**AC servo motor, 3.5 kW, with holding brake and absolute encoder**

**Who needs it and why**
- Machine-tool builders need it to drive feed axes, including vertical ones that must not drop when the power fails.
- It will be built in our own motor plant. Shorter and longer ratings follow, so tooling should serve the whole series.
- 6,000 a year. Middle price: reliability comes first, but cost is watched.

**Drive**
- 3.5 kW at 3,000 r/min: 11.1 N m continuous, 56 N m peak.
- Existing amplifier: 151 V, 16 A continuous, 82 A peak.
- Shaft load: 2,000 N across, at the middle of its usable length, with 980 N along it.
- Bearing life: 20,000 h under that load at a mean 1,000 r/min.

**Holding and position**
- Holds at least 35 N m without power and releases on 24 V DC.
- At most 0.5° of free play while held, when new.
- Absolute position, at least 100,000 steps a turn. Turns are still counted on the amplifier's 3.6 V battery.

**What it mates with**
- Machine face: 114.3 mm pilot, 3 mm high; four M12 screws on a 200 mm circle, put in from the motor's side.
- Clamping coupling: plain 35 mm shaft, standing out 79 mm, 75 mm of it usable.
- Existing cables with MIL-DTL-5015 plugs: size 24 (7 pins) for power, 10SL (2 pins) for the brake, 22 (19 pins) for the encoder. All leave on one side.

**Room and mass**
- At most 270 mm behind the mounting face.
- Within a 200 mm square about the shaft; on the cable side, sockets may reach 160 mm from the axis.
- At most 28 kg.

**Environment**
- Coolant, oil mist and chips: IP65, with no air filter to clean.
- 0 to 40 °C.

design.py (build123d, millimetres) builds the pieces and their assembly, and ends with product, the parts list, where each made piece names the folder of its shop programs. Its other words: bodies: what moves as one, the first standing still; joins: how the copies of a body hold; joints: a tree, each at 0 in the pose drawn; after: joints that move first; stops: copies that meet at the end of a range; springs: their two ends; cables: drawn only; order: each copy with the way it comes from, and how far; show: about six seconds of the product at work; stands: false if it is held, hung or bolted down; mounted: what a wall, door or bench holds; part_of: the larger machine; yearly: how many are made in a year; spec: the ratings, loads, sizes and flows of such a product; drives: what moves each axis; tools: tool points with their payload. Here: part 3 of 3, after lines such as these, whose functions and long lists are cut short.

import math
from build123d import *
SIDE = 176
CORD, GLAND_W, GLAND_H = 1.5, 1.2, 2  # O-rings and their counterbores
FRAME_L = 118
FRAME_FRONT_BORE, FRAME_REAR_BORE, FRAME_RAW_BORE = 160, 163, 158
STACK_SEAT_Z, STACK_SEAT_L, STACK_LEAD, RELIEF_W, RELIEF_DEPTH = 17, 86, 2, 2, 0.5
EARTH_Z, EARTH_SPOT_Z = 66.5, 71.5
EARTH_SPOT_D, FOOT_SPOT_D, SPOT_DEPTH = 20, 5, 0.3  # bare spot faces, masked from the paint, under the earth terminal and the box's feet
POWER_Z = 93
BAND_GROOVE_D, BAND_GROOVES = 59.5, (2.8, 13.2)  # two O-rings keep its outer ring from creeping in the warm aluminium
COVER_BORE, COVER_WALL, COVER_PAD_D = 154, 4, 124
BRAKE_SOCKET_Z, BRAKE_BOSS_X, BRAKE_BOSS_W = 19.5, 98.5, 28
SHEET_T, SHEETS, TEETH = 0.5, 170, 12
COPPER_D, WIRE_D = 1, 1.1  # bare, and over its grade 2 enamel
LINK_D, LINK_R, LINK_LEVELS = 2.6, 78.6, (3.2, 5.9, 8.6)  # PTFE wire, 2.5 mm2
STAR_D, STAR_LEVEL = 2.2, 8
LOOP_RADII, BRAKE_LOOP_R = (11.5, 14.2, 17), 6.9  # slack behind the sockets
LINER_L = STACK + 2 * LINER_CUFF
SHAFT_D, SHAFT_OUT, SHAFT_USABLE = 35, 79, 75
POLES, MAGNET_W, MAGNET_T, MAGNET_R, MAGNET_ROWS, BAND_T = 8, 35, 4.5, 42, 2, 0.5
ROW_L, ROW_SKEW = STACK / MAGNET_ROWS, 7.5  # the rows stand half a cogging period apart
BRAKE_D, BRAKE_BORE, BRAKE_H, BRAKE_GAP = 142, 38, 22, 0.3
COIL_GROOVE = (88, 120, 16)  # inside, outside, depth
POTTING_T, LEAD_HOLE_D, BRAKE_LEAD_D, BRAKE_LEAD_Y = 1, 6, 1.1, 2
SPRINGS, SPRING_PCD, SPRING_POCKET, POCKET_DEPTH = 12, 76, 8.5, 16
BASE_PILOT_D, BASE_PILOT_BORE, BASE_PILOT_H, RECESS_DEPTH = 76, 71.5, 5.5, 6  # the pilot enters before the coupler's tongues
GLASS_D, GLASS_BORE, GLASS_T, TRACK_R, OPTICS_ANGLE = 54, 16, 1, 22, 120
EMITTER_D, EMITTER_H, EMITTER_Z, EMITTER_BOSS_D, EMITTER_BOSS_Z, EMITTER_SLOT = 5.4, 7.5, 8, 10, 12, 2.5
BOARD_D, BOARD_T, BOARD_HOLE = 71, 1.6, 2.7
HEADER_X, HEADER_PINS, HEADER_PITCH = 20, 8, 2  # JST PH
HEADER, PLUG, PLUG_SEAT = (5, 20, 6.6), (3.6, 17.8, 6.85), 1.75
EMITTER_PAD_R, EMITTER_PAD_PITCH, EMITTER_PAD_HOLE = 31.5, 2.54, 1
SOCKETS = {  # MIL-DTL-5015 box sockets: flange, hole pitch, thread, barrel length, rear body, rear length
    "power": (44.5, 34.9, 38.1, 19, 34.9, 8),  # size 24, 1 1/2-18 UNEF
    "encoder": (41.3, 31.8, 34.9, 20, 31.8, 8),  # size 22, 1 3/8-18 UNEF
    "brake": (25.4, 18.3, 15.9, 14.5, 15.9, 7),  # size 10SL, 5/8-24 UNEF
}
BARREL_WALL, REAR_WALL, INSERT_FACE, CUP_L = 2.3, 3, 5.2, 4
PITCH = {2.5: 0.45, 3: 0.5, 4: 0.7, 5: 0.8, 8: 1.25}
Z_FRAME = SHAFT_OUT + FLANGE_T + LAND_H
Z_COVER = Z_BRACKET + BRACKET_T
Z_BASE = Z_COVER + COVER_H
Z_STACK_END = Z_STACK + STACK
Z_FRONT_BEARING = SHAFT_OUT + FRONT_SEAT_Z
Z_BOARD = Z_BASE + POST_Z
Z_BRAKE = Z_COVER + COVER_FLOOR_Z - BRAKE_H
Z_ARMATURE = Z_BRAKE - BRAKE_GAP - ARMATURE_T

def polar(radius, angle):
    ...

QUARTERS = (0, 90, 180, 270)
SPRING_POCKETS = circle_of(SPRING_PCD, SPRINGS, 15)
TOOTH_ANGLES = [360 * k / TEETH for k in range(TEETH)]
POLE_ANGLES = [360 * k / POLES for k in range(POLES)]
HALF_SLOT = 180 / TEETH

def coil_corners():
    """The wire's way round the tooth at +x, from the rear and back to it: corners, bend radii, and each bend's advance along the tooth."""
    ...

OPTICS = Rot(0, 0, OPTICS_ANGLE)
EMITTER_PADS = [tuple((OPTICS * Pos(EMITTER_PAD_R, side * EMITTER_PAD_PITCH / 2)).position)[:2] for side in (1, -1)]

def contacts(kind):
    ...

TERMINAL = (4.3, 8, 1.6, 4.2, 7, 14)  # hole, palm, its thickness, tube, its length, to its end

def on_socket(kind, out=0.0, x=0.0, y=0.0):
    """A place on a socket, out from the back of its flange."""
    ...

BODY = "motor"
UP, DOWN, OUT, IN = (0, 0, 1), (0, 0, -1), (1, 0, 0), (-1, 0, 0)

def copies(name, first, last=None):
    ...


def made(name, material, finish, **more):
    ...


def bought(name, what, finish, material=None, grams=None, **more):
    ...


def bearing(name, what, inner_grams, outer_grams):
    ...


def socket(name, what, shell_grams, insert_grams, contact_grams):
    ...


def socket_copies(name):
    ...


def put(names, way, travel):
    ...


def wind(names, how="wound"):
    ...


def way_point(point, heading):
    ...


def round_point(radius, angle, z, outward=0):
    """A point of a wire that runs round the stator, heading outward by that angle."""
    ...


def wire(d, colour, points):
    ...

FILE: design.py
def s_bend(start, end):
    """Two equal arcs between two points, both passed heading toward -x."""
    a, b = Vector(start), Vector(end)
    chord, ahead = (b - a).normalized(), Vector(IN)
    return [way_point(a, ahead), way_point((a + b) / 2, chord * (2 * chord.dot(ahead)) - ahead), way_point(b, ahead)]


def onto_loop(point, axis_z, d, radius, way):
    """A lead turns from along x, at point, toward a clockwise loop about a socket's axis; way is -1 where it leaves the loop.

    Gives the way point after that turn, and the angle at which the lead meets the loop.
    """
    bend, at = 3.3 * d, Vector(0, point[1], point[2] - axis_z)
    swing = math.acos(((radius - bend) ** 2 - at.length**2 - 2 * bend**2) / (math.sqrt(8) * bend * at.length))
    heading = at.normalized().rotate(Axis.X, way * (45 - math.degrees(swing)))
    centre = at + (heading + heading.rotate(Axis.X, -90 * way)) * bend
    return way_point(Vector(point) + (heading + Vector(IN) * way) * bend, heading * way), math.degrees(math.atan2(centre.Z, centre.Y))


def service_loop(start, end, axis_z, d, radius):
    """Slack, so that the socket can be drawn out and soldered."""
    (entry, first), (leaving, last) = onto_loop(start, axis_z, d, radius, 1), onto_loop(end, axis_z, d, radius, -1)
    sweep, points = (first - last) % 360, []
    for share in (0.1, 0.35, 0.65, 0.9):
        x, (y, z) = entry[1][0] + (leaving[1][0] - entry[1][0]) * share, polar(radius, first - sweep * share)
        points.append(way_point((x, y, axis_z + z), ((leaving[1][0] - entry[1][0]) / math.radians(sweep), z, -y)))
    return [way_point(start, IN), entry, *points, leaving, way_point(end, IN)]


def cup(kind, number):
    """The solder cup of a socket's contact."""
    return tuple(on_socket(kind, -SOCKETS[kind][5] - CUP_L, *contacts(kind)[number]).position)


def tail(end):
    point = coil_corners()[end][0]
    return math.hypot(point.X, point.Y), math.degrees(math.atan2(point.Y, point.X))


def to_tail(start, angle, z):
    """Round the yoke from start to the coil whose first end stands at angle."""
    count = max(round((angle - 12 - start) / 20), 1)
    return [round_point(LINK_R, start + (angle - 12 - start) * k / count, z) for k in range(count + 1)] + [round_point(tail(0)[0] + WIRE_D, angle, z, -20)]


def phase_wires(phase, contact, colour):
    z, (radius, offset) = Z_STACK_END + LINK_LEVELS[phase], tail(0)
    ends = [a + offset for a in TOOTH_ANGLES[1:][phase::3] + [360] * (phase == 2)]
    lead = service_loop(cup("power", contact), (SIDE / 2, 0, z), Z_FRAME + POWER_Z, LINK_D, LOOP_RADII[phase]) + to_tail(7.5, ends[0], z)
    links = [[round_point(radius + WIRE_D, a, z, 20), *to_tail(a + 12, b, z)] for a, b in zip(ends, ends[1:])]
    return [wire(LINK_D, colour, points) for points in [lead, *links]]


def star_wires():
    radius, offset = tail(-1)
    return [wire(STAR_D, "black", [round_point(radius + STAR_D / 2, a + offset + k * HALF_SLOT, Z_STACK_END + STAR_LEVEL) for k in range(3)]) for a in TOOTH_ANGLES[:-1]]


def earth_wire():
    """From the middle contact, once round for slack, into the terminal."""
    start, bend, low = cup("power", 0), 3 * LINK_D, SIDE / 2 - SPOT_DEPTH + TERMINAL[3] / 2
    high, z = low + LINK_D + 0.4, start[2] - bend
    loop = [way_point((high + (low - high) * a / 360, polar(bend, -a)[0] - bend, z + polar(bend, -a)[1]), (0, *polar(1, -a - 90))) for a in (*QUARTERS, 360)]
    return wire(LINK_D, "green", [way_point(start, IN), way_point((high + bend, 0, start[2]), IN), *loop, way_point((low, 0, Z_FRAME + EARTH_Z + TERMINAL[5]), DOWN)])


def brake_wires():
    wires, z = [], Z_COVER + BRAKE_SOCKET_Z
    for contact, y in enumerate((BRAKE_LEAD_Y, -BRAKE_LEAD_Y)):
        slack = service_loop(cup("brake", contact), (BRAKE_D / 2 + 2, y, z), z, BRAKE_LEAD_D, BRAKE_LOOP_R)
        wires.append(wire(BRAKE_LEAD_D, "yellow", [*slack, way_point((COIL_GROOVE[1] / 2 - POTTING_T, y, z), IN)]))
    return wires


def encoder_wires():
    """Folded back under the cap's roof, so that the cap lifts far enough to pull the plug."""
    top, wires = Z_BOARD + BOARD_T + PLUG_SEAT + PLUG[2], []
    for pin, (contact, colour) in enumerate(((15, "red"), (14, "black"), (5, "orange"), (13, "blue"), (4, "purple"), (3, "brown"), (12, "white"), (11, "grey"))):
        y = (pin - (HEADER_PINS - 1) / 2) * HEADER_PITCH
        fold = (((-HEADER_X, 10), IN), ((-HEADER_X - 3, 7), DOWN), ((-HEADER_X, 4), OUT), ((HEADER_X - 4, 4), OUT), ((HEADER_X, 0), DOWN))
        wires.append(wire(1, colour, s_bend(cup("encoder", contact), (HEADER_X, y, top + 10)) + [way_point((x, y, top + z), way) for (x, z), way in fold]))
    return wires


def emitter_wires():
    z, outward = Z_BASE + EMITTER_Z + 1.2, (*polar(1, OPTICS_ANGLE), 0)
    return [wire(0.8, colour, [way_point((OPTICS * Pos(TRACK_R + EMITTER_D / 2, side * 0.5, z)).position, outward), way_point((OPTICS * Pos(EMITTER_PAD_R - 3.5, side * 0.5, z)).position, outward),
                               way_point((*pad, z + 3.5), (0, 0, 1)), way_point((*pad, Z_BOARD), (0, 0, 1))])
            for side, pad, colour in zip((1, -1), EMITTER_PADS, ("red", "black"))]


SHEET_COPIES, MAGNETS = copies("Stator lamination", SHEETS), copies("Magnet", POLES * MAGNET_ROWS)
LAST_SHEET, BANDS = SHEET_COPIES[-1], copies("Retaining band", MAGNET_ROWS)
MAGNET_ANGLES = [a + row * ROW_SKEW for row in range(MAGNET_ROWS) for a in POLE_ANGLES]

product = {
    "name": "AC servo motor, 3.5 kW, with brake and absolute encoder",
    "yearly": 6000,
    "pieces": {
        **made("Front flange", "aluminium A356", "black paint"),
        **made("Frame", "aluminium 6063-T6", "black paint"),
        **made("Rear bracket", "aluminium A356", "black paint"),
        **made("Brake cover", "aluminium A356", "black paint"),
        **made("Nameplate", "PET", "white plastic"),
        **made("Stator lamination", "electrical steel M400-50A", "steel"),
        **made("Slot liner", "PET", "white plastic"),  # class F laminate with a PET core
        **made("Insulator", "PBT-GF30 V0", "#e6dcb9 plastic"),
        **made("Coil", "copper", "copper", flexible=True),
        **made("Slot wedge", "PBT-GF30 V0", "#e6dcb9 plastic"),
        **made("Lead grommet", "silicone", "black rubber"),
        **made("Shaft", "steel C45", "bright steel"),
        **made("Rotor core", "steel C45", "steel"),
        **made("Balance ring", "stainless steel 303", "stainless steel"),
        **made("Magnet cage", "PBT-GF30", "#e6dcb9 plastic"),
        **made("Bearing keeper", "mild steel S235", "zinc steel"),
        **made("Brake hub", "sintered steel", "steel"),
        **made("Brake body", "mild steel S235", "zinc steel"),
        **made("Brake spring", "spring steel", "spring steel"),
        **made("Brake armature", "mild steel S235", "steel"),
        **made("Brake disc", "steel C45", "steel"),
        **made("Brake lining", "bakelite", "#5a4632 plastic"),  # resin-bonded friction compound
        **made("Brake spacer", "free-cutting steel 11SMnPb30", "steel"),
        **made("Fixed plate", "mild steel S235", "steel"),
        **made("Coupling fork", "sintered steel", "steel"),
        **made("Coupler", "PPS-GF40", "#8a6f4d plastic"),  # keeps its spring beside the warm brake, and grows little more than the forks
        **made("Encoder base", "aluminium A380", "aluminium"),
        **made("Encoder spindle", "stainless steel 303", "stainless steel"),
        **made("Bearing sleeve", "aluminium 6061-T6", "aluminium"),
        **made("Encoder board", "FR4", "green"),
        **made("Cap gasket", "foam", "black rubber"),  # closed-cell NBR
        **made("Encoder cap", "PBT-GF30", "black plastic"),
        **made("Box gasket", "foam", "black rubber"),  # closed-cell NBR
        **made("Power box", "aluminium A380", "black paint"),
        **made("Power dust cap", "TPE", "#d2301e plastic"),
        **made("Brake dust cap", "TPE", "#d2301e plastic"),
        **made("Encoder dust cap", "TPE", "#d2301e plastic"),
        **bought("Spring washer", "spring lock washer M8, DIN 7980, square section, 8.1 x 12.7 x 2", "blackened steel", "spring steel", 1),
        # Every machine screw but the earth screw and the box screws is set with thread-locking adhesive, which is not listed as a join
        **bought("Housing screw", "ISO4762 M8x25", "blackened steel"),
        **bought("Cover screw", "ISO4762 M8x60", "blackened steel"),
        **bought("Keeper screw", "ISO4762 M4x30", "blackened steel"),
        **bought("Plate screw", "ISO4762 M5x25", "blackened steel"),
        **bought("Brake screw", "ISO4762 M5x12", "blackened steel"),
        **bought("Base screw", "ISO4762 M4x10", "blackened steel"),
        **bought("Board screw", "ISO7045 M2.5x6", "zinc steel"),
        **bought("Cap screw", "ISO7045 M3x8", "zinc steel"),
        **bought("Earth screw", "ISO7045 M4x8", "zinc steel"),
        **bought("Box screw", "cross-recessed pan head screw JIS B 1111 M3 x 40", "zinc steel", "steel", 2.2, threads=[{"male": True, "d": 3, "pitch": PITCH[3], "from": [0, 0, 0], "to": [0, 0, -40]}]),
        **bought("Brake socket screw", "ISO7045 M3x10", "zinc steel"),
        **bought("Encoder socket screw", "TAPPING 3x12", "zinc steel"),
        **bought("Earth washer", "spring lock washer M4, DIN 127 B, 4.1 x 7.6 x 0.9", "zinc steel", "spring steel", 0.19),
        **bought("Toothed washer", "toothed lock washer M3, DIN 6797 A, 3.2 x 6 x 0.4", "zinc steel", "spring steel", 0.05),
        **bought("Bearing shim", "shim ring 50 x 62 x 0.5, steel, DIN 988", "steel", "steel strip, cold rolled", 4.1),
        **bought("Brake shim", "shim ring 5 x 10 x 0.5, steel, DIN 988", "steel", "steel strip, cold rolled", 0.23),
        **bought("Bonded seal", "bonded seal M4, 4.1 x 7 x 1, nitrile", "zinc steel", "steel", 0.15),
        **bought("Front O-ring", f"ORING {FRAME_FRONT_BORE}x{CORD}", "black rubber", "rubber NBR"),
        **bought("Rear O-ring", f"ORING {FRAME_REAR_BORE}x{CORD}", "black rubber", "rubber NBR"),
        **bought("Cover O-ring", f"ORING {COVER_BORE}x{CORD}", "black rubber", "rubber NBR"),

        **bought("Encoder O-ring", f"ORING {BASE_PILOT_D}x{CORD}", "black rubber", "rubber NBR"),
        **bought("Oil seal", "rotary shaft seal 40 x 62 x 7, type AS, nbr", "black rubber", "rubber", 27),  # sprung lip toward the machine's oil; packed with grease between its lips
        **bearing("Front bearing", "deep groove ball bearing 6308-2RS, 40 x 90 x 23", 190, 445),
        **bearing("Rear bearing", "creep-proof deep groove ball bearing 6206-2RS, 30 x 62 x 16, two grooves in its outer ring", 65, 128),
        **bought("Rear bearing O-ring", f"ORING {BAND_GROOVE_D}x{CORD}", "black rubber", "rubber NBR", flexible=True),  # sold with the bearing
        **bearing("Spindle bearing", "deep groove ball bearing 6901-2Z, 12 x 24 x 6", 4, 7),
        **bought("Bearing circlip", "shaft circlip DIN 471 40 x 1.75, groove 37.5 x 1.85", "blackened steel", "spring steel", 6, flexible=True),
        **bought("Hub circlip", "shaft circlip DIN 471 25 x 1.2, groove 23.9 x 1.3", "blackened steel", "spring steel", 1.9, flexible=True),
        **bought("Spindle circlip", "shaft circlip DIN 471 12 x 1, groove 11.5 x 1.1", "blackened steel", "spring steel", 0.5, flexible=True),
        **bought("Wave washer", "wave spring washer for bearing 6206, 61.6 x 52.3 x 0.7, 120 N", "bright steel", "spring steel", 4.6),
        **bought("Spindle wave washer", "wave spring washer for bearing 6901, 23.6 x 19.6 x 0.3, 35 N", "bright steel", "spring steel", 0.33),
        **bought("Key", "parallel key DIN6885 A 8 x 7 x 20, steel C45", "bright steel", "steel C45", 8),
        **bought("Magnet", "NdFeB arc magnet N42UH, 35 x 4.5 x 41.6, nickel plated", "nickel", "neodymium", 48.2),  # bought unmagnetised; the rotor is magnetised once it is banded
        **bought("Retaining band", "resin-bonded glass banding tape, 0.5 thick as wound", "#d9cf94 plastic", "glass fibre tape", 13),
        **bought("Brake coil", "self-bonding enamelled copper wire 0.5, 570 turns, 17 ohm: brake coil 24 V 34 W", "copper", "copper", 325),
        **bought("Potting", "epoxy potting resin, class F", "black plastic", "epoxy resin", 22),
        **bought("Code disc", "glass code disc 54 x 16 x 1, chrome tracks, 20 bit absolute", "clear", "glass", 5),
        **bought("Mask", "glass reticle 5 x 5 x 0.5, chrome slits", "clear", "glass", 0.03),
        **bought("Emitter", "collimated infrared LED, 1.5 V 0.03 W, with leads", "tin", "metal can", 0.4),
        **bought("Detector", "photodiode array chip for optical encoders, 3.3 V, QFN 5 x 5", "black plastic", "epoxy", 0.06),
        **bought("Board header", "JST B8B-PH-SM4-TB keyed header, 8 pins, 2 A", "white plastic", "PA6", 0.8),
        **bought("Board plug", "JST PHR-8 keyed plug, 8 pins, 2 A", "white plastic", "PA6", 0.5),
        **bought("Earth terminal", "bare ring terminal 2.5 mm2, M4", "tin", "copper, tinned", 1.2),
        **socket("Power", "MIL-DTL-5015 box socket connector 24-10P, 7 pins, 500 V, 46 A", 31, 10.5, 2.6),
        **socket("Brake", "MIL-DTL-5015 box socket connector 10SL-4P, 2 pins, 13 A", 11, 1.2, 0.4),
        **socket("Encoder", "MIL-DTL-5015 box socket connector 22-14P, 19 pins, 13 A", 28, 8.6, 0.5),
        **bought("Power gasket", "MS52000 flange gasket, size 24", "black rubber", "rubber CR", 1.3),
        **bought("Brake gasket", "MS52000 flange gasket, size 10SL", "black rubber", "rubber CR", 0.5),
        **bought("Encoder gasket", "MS52000 flange gasket, size 22", "black rubber", "rubber CR", 1.1),
        **bought("Shaft wrap", "rust-inhibiting wrapping film, 0.1", "clear", "LDPE film", 0.8, flexible=True),
        **bought("Rubber band", "rubber band 70 x 2.2 x 1.2, doubled", "#e0b414 rubber", "rubber NR", 0.6),
    },
    "bodies": {
        BODY: ["Front flange-1"],
        "rotor": ["Shaft-1", "Rotor core-1", *copies("Balance ring", 2), "Magnet cage-1", *MAGNETS, *BANDS, "Front bearing inner-1", "Rear bearing inner-1", "Bearing circlip-1",
                  "Key-1", "Brake hub-1", "Hub circlip-1", "Brake disc-1", *copies("Brake lining", 2), *copies("Coupling fork", 2), "Coupler-1",
                  "Encoder spindle-1", *copies("Spindle bearing inner", 2), "Spindle circlip-1", "Code disc-1", "Shaft wrap-1", "Rubber band-1"],
        "armature": ["Brake armature-1"],
    },
    "joins": [
        *[[a, b, "weld"] for a, b in zip(SHEET_COPIES, SHEET_COPIES[1:])],  # laser seams in the six grooves
        *[[sheet, "Frame-1", "press"] for sheet in SHEET_COPIES[round(RELIEF_W / SHEET_T):]],  # shrunk in; the first sheets lie in the relief at the shoulder
        ["Lead grommet-1", "Frame-1", "press"],
        *[[name, SHEET_COPIES[0] if k < TEETH else LAST_SHEET, "press"] for k, name in enumerate(copies("Insulator", 2 * TEETH))],  # each peg spans six sheets, and the coil ties it down
        *[[name, f"Insulator-{k + 1}", "glue"] for k, name in enumerate(copies("Coil", TEETH))],  # impregnating varnish
        *[[name, f"Coil-{k + 1}", "glue"] for k, name in enumerate(copies("Slot liner", TEETH))],  # impregnating varnish
        *[[name, f"Slot liner-{k + 1}", "glue"] for k, name in enumerate(copies("Slot wedge", TEETH))],  # impregnating varnish
        ["Nameplate-1", "Frame-1", "glue"],
        ["Rotor core-1", "Shaft-1", "press"],
        *[[name, "Rotor core-1", "glue"] for name in copies("Balance ring", 2)],
        *[[name, "Rotor core-1", "glue"] for name in ("Magnet cage-1", *MAGNETS)],
        *[[name, magnet, "glue"] for name, magnet in zip(BANDS, MAGNETS[::POLES])],
        ["Front bearing inner-1", "Shaft-1", "press"],
        ["Rear bearing inner-1", "Shaft-1", "press"],
        ["Brake hub-1", "Shaft-1", "press"],
        ["Oil seal-1", "Front flange-1", "press"],
        *[[name, "Brake disc-1", "glue"] for name in copies("Brake lining", 2)],
        ["Brake coil-1", "Potting-1", "glue"],
        ["Potting-1", "Brake body-1", "glue"],
        ["Coupling fork-1", "Shaft-1", "press"],
        ["Coupling fork-2", "Encoder spindle-1", "press"],
        *[[name, "Encoder spindle-1", "press"] for name in copies("Spindle bearing inner", 2)],
        *[[name, "Encoder base-1", "glue"] for name in copies("Spindle bearing outer", 2)],  # retaining compound, which sets under the preload
        ["Code disc-1", "Encoder spindle-1", "glue"],  # centred by its track on the turning spindle before the glue sets
        ["Emitter-1", "Encoder base-1", "glue"],
        ["Mask-1", "Detector-1", "glue"],
        ["Detector-1", "Encoder board-1", "solder"],
        ["Board header-1", "Encoder board-1", "solder"],
        ["Board plug-1", "Board header-1", "press"],  # its contacts and friction ribs hold it
        *[[f"{kind} dust cap-1", f"{kind} socket-1", "press"] for kind in ("Power", "Brake", "Encoder")],
        ["Shaft wrap-1", "Shaft-1", "linked"],
        ["Rubber band-1", "Shaft wrap-1", "tie"],
    ],
    "joints": [
        {"name": "shaft", "type": "hinge", "on": BODY, "moves": "rotor", "at": [0, 0, Z_FRONT_BEARING], "axis": [0, 0, 1], "after": {"brake": BRAKE_GAP}},
        {"name": "brake", "type": "slide", "on": BODY, "moves": "armature", "at": [0, 0, Z_ARMATURE], "axis": [0, 0, 1], "range": [0, BRAKE_GAP]},
    ],
    "stops": [
        {"joint": "brake", "at": 0, "between": ["Brake armature-1", "Brake lining-2"]},
        {"joint": "brake", "at": BRAKE_GAP, "between": ["Brake armature-1", "Brake body-1"]},
    ],
    "springs": [{"copy": f"Brake spring-{k + 1}", "from": [BODY, [x, y, Z_BRAKE + POCKET_DEPTH]], "to": ["armature", [x, y, Z_BRAKE - BRAKE_GAP]]} for k, (x, y) in enumerate(SPRING_POCKETS)],
    "drives": [{"joint": "shaft", "by": ["Coil-1", "Magnet-1"], "rated": 11.1, "peak": 56, "speed": 18000, "brake": True}],
    "tools": [{"on": "Shaft-1", "at": [0, 0, SHAFT_USABLE / 2], "payload_kg": 100}],
    # Supplies, all from the amplifier's cabinet, which has the fuses and the overload trip, and whose stop relay cuts both the phases and the brake:
    #   U, V, W   151 V, 16 A rated, 31.5 A at standstill, 82 A peak: power socket, three 2.5 mm2 leads, link wires, coils, star wire
    #   earth     power socket, green lead, ring terminal on its own screw and a bare spot face of the frame; the castings meet the frame
    #             on bare faces, the box by its milled feet; the power socket's shell through toothed washers and the box screws
    #   brake     24 V DC, 1.4 A: brake socket, two yellow leads, brake coil
    #   encoder   5 V, 0.1 A, and 3.6 V battery: encoder socket, eight wires, plug, board; RS-422 request and data pairs;
    #             the screen goes to the case by the board's earth pad, on a bare post of the base
    #   emitter   17 mA from the board, by two leads
    #   backup    30 uA from the battery: emitter and detector are pulsed, to count turns; a 0.1 F capacitor bridges half an hour without it
    # The joints at the coils' tails are brazed and sleeved, and the wires laced to the insulators; sleeves and lacing are left out
    "cables": [
        *phase_wires(0, 3, "red"), *phase_wires(1, 4, "white"), *phase_wires(2, 5, "blue"), *star_wires(),
        earth_wire(), *brake_wires(), *encoder_wires(), *emitter_wires(),
    ],
    "order": [
        {"group": "stator", "steps": [
            {"put": SHEET_COPIES[:1]},
            *[put(sheet, UP, 2) for sheet in SHEET_COPIES[1:]],
            put(copies("Slot liner", TEETH), UP, LINER_L + 2),
            put(copies("Insulator", TEETH), DOWN, 6),
            put(copies("Insulator", TEETH + 1, 2 * TEETH), UP, 6),
            wind(copies("Coil", TEETH)),
            put(copies("Slot wedge", TEETH), UP, LINER_L + 12),
        ]},
        {"group": "housing", "steps": [{"put": ["Frame-1"]}, put("@stator", UP, FRAME_L), put("Lead grommet-1", OUT, 10)]},  # at 150 C the frame's seat is 0.24 wider than the stack
        {"group": "rotor", "steps": [
            {"put": ["Shaft-1"]},
            put("Rotor core-1", UP, 150),
            put("Balance ring-1", DOWN, 120),
            put("Magnet cage-1", UP, 145),
            put("Balance ring-2", UP, 60),
            *[put(name, [round(v, 4) for v in (*polar(1, a), 0)], 12) for name, a in zip(MAGNETS, MAGNET_ANGLES)],  # each is laid onto its glue
            *[wind(name) for name in BANDS],
            put("Bearing keeper-1", DOWN, 115),
            put(["Front bearing inner-1", "Front bearing outer-1"], DOWN, 112),
            put("Bearing circlip-1", DOWN, 90),
            put(["Rear bearing inner-1", "Rear bearing outer-1"], UP, 55),
            put(copies("Rear bearing O-ring", 2), UP, 55),
        ]},
        {"group": "disc", "steps": [{"put": ["Brake disc-1"]}, put("Brake lining-1", DOWN, 5), put("Brake lining-2", UP, 5)]},
        {"group": "brake", "steps": [
            {"put": ["Brake body-1"]},
            put("Brake coil-1", DOWN, 20),
            wind("Potting-1", "poured"),
            put(copies("Brake spring", SPRINGS), DOWN, 20),
            put("Brake armature-1", DOWN, 10),
            put(copies("Brake spacer", 3), DOWN, 15),
            put("@disc", DOWN, 10),  # on a centring mandrel; once the plate is screwed down, the springs keep it there
            put(copies("Brake shim", 3), DOWN, 5),
            put("Fixed plate-1", DOWN, 10),
            put(copies("Plate screw", 3), DOWN, 30),
        ]},
        {"group": "cover", "steps": [{"put": ["Brake cover-1"]}, put("@brake", DOWN, 45), put(copies("Brake screw", 6), UP, 20)]},
        {"group": "board", "steps": [{"put": ["Encoder board-1"]}, put("Board header-1", UP, 5), put("Detector-1", DOWN, 5), put("Mask-1", DOWN, 5)]},
        {"group": "encoder", "steps": [
            {"put": ["Encoder base-1"]},
            put(["Spindle bearing inner-2", "Spindle bearing outer-2"], DOWN, 22),
            put("Encoder spindle-1", UP, 36),  # a tube backs the inner ring from below, so that no force crosses the balls
            put("Bearing sleeve-1", DOWN, 22),
            put("Spindle wave washer-1", DOWN, 18),
            put(["Spindle bearing inner-1", "Spindle bearing outer-1"], DOWN, 16),  # pressed by its inner ring; the outer ring slides
            put("Spindle circlip-1", DOWN, 12),
            put("Coupling fork-2", DOWN, 10),
            put("Emitter-1", UP, 16),
            put("Code disc-1", UP, 8),
            put("@board", UP, 8),
            put(copies("Board screw", 3), UP, 10),
        ]},
        {"put": ["Front flange-1"]},
        put("@rotor", UP, 115),
        put(copies("Bonded seal", 4), DOWN, 10),
        put(copies("Keeper screw", 4), DOWN, 40),
        put("Oil seal-1", DOWN, 86),
        put("Front O-ring-1", UP, 160),
        put("@housing", UP, 160),
        put(copies("Spring washer", 4), DOWN, 15),
        put(copies("Housing screw", 4), DOWN, 36),
        put("Wave washer-1", UP, 40),
        put("Bearing shim-1", UP, 40),
        put("Rear O-ring-1", UP, 45),
        put("Rear bracket-1", UP, 55),
        put(copies("Spring washer", 5, 6), UP, 10),
        put(copies("Housing screw", 5, 6), UP, 30),
        {"put": ["Key-1"], "path": [[5, 0, 0], [0, 0, 35]]},
        put("Brake hub-1", UP, 36),  # warmed to 200 C
        put("Hub circlip-1", UP, 14),
        put("Coupling fork-1", UP, 10),
        put("Cover O-ring-1", UP, 32),
        put("@cover", UP, 40),  # the brake stays shut; the hub's nose and the spigot guide it, and the shaft is turned until the teeth drop in
        put(copies("Spring washer", 7, 10), UP, 14),
        put(copies("Cover screw", 4), UP, 70),
        put("Coupler-1", UP, 25),
        put("Encoder O-ring-1", UP, 5),
        put("@encoder", UP, 16),  # both forks are set by a gauge beforehand; afterwards the magnets' angle is measured and stored in the encoder
        put(copies("Base screw", 4), UP, 14),
        put("Board plug-1", UP, 8),
        put("Cap gasket-1", UP, 30),
        put("Encoder cap-1", UP, 30),
        put(copies("Cap screw", 4), UP, 45),
        put("Earth terminal-1", OUT, 10),
        put("Earth washer-1", OUT, 10),
        put("Earth screw-1", OUT, 12),
        put("Box gasket-1", OUT, 10),
        put("Power box-1", OUT, 10),
        *[step for kind, fixings in (("Power", ["Toothed washer", "Box screw"]), ("Brake", ["Brake socket screw"]), ("Encoder", ["Encoder socket screw"])) for step in (
            put(f"{kind} gasket-1", OUT, 5), put(socket_copies(kind), OUT, 15), *[put(copies(name, 4), OUT, 65) for name in fixings], put(f"{kind} dust cap-1", OUT, 16))],
        put("Nameplate-1", (0, -1, 0), 5),
        wind("Shaft wrap-1"),
        wind("Rubber band-1"),
    ],
    "show": [
        {"move": {"brake": BRAKE_GAP}, "seconds": 0.4},
        {"move": {"shaft": 1080}, "seconds": 2.4},
        {"move": {"shaft": 990}, "seconds": 0.6},
        {"move": {"shaft": 900}, "seconds": 0.6},
        {"move": {"shaft": 0}, "seconds": 1.8},
        {"move": {"brake": 0}, "seconds": 0.4},
    ],
    "stands": False,
    "mounted": ["Front flange-1"],
    "part_of": "machine-tool feed axis",
    "spec": {
        "grams": 25000,
        "size": [231, 176, 320],
        "volts": 151, "watts": 3500, "ip": 65,
        "mates": [["Front flange-1", "PCD 200"]],
        "loads": [
            {"on": "Shaft-1", "newtons": 2000, "way": [1, 0, 0], "at": [0, 0, SHAFT_USABLE / 2]},
            {"on": "Shaft-1", "newtons": 980, "way": [0, 0, -1], "at": [0, 0, 0]},
            {"joint": "shaft", "newton_metres": 56},
        ],
    },
}
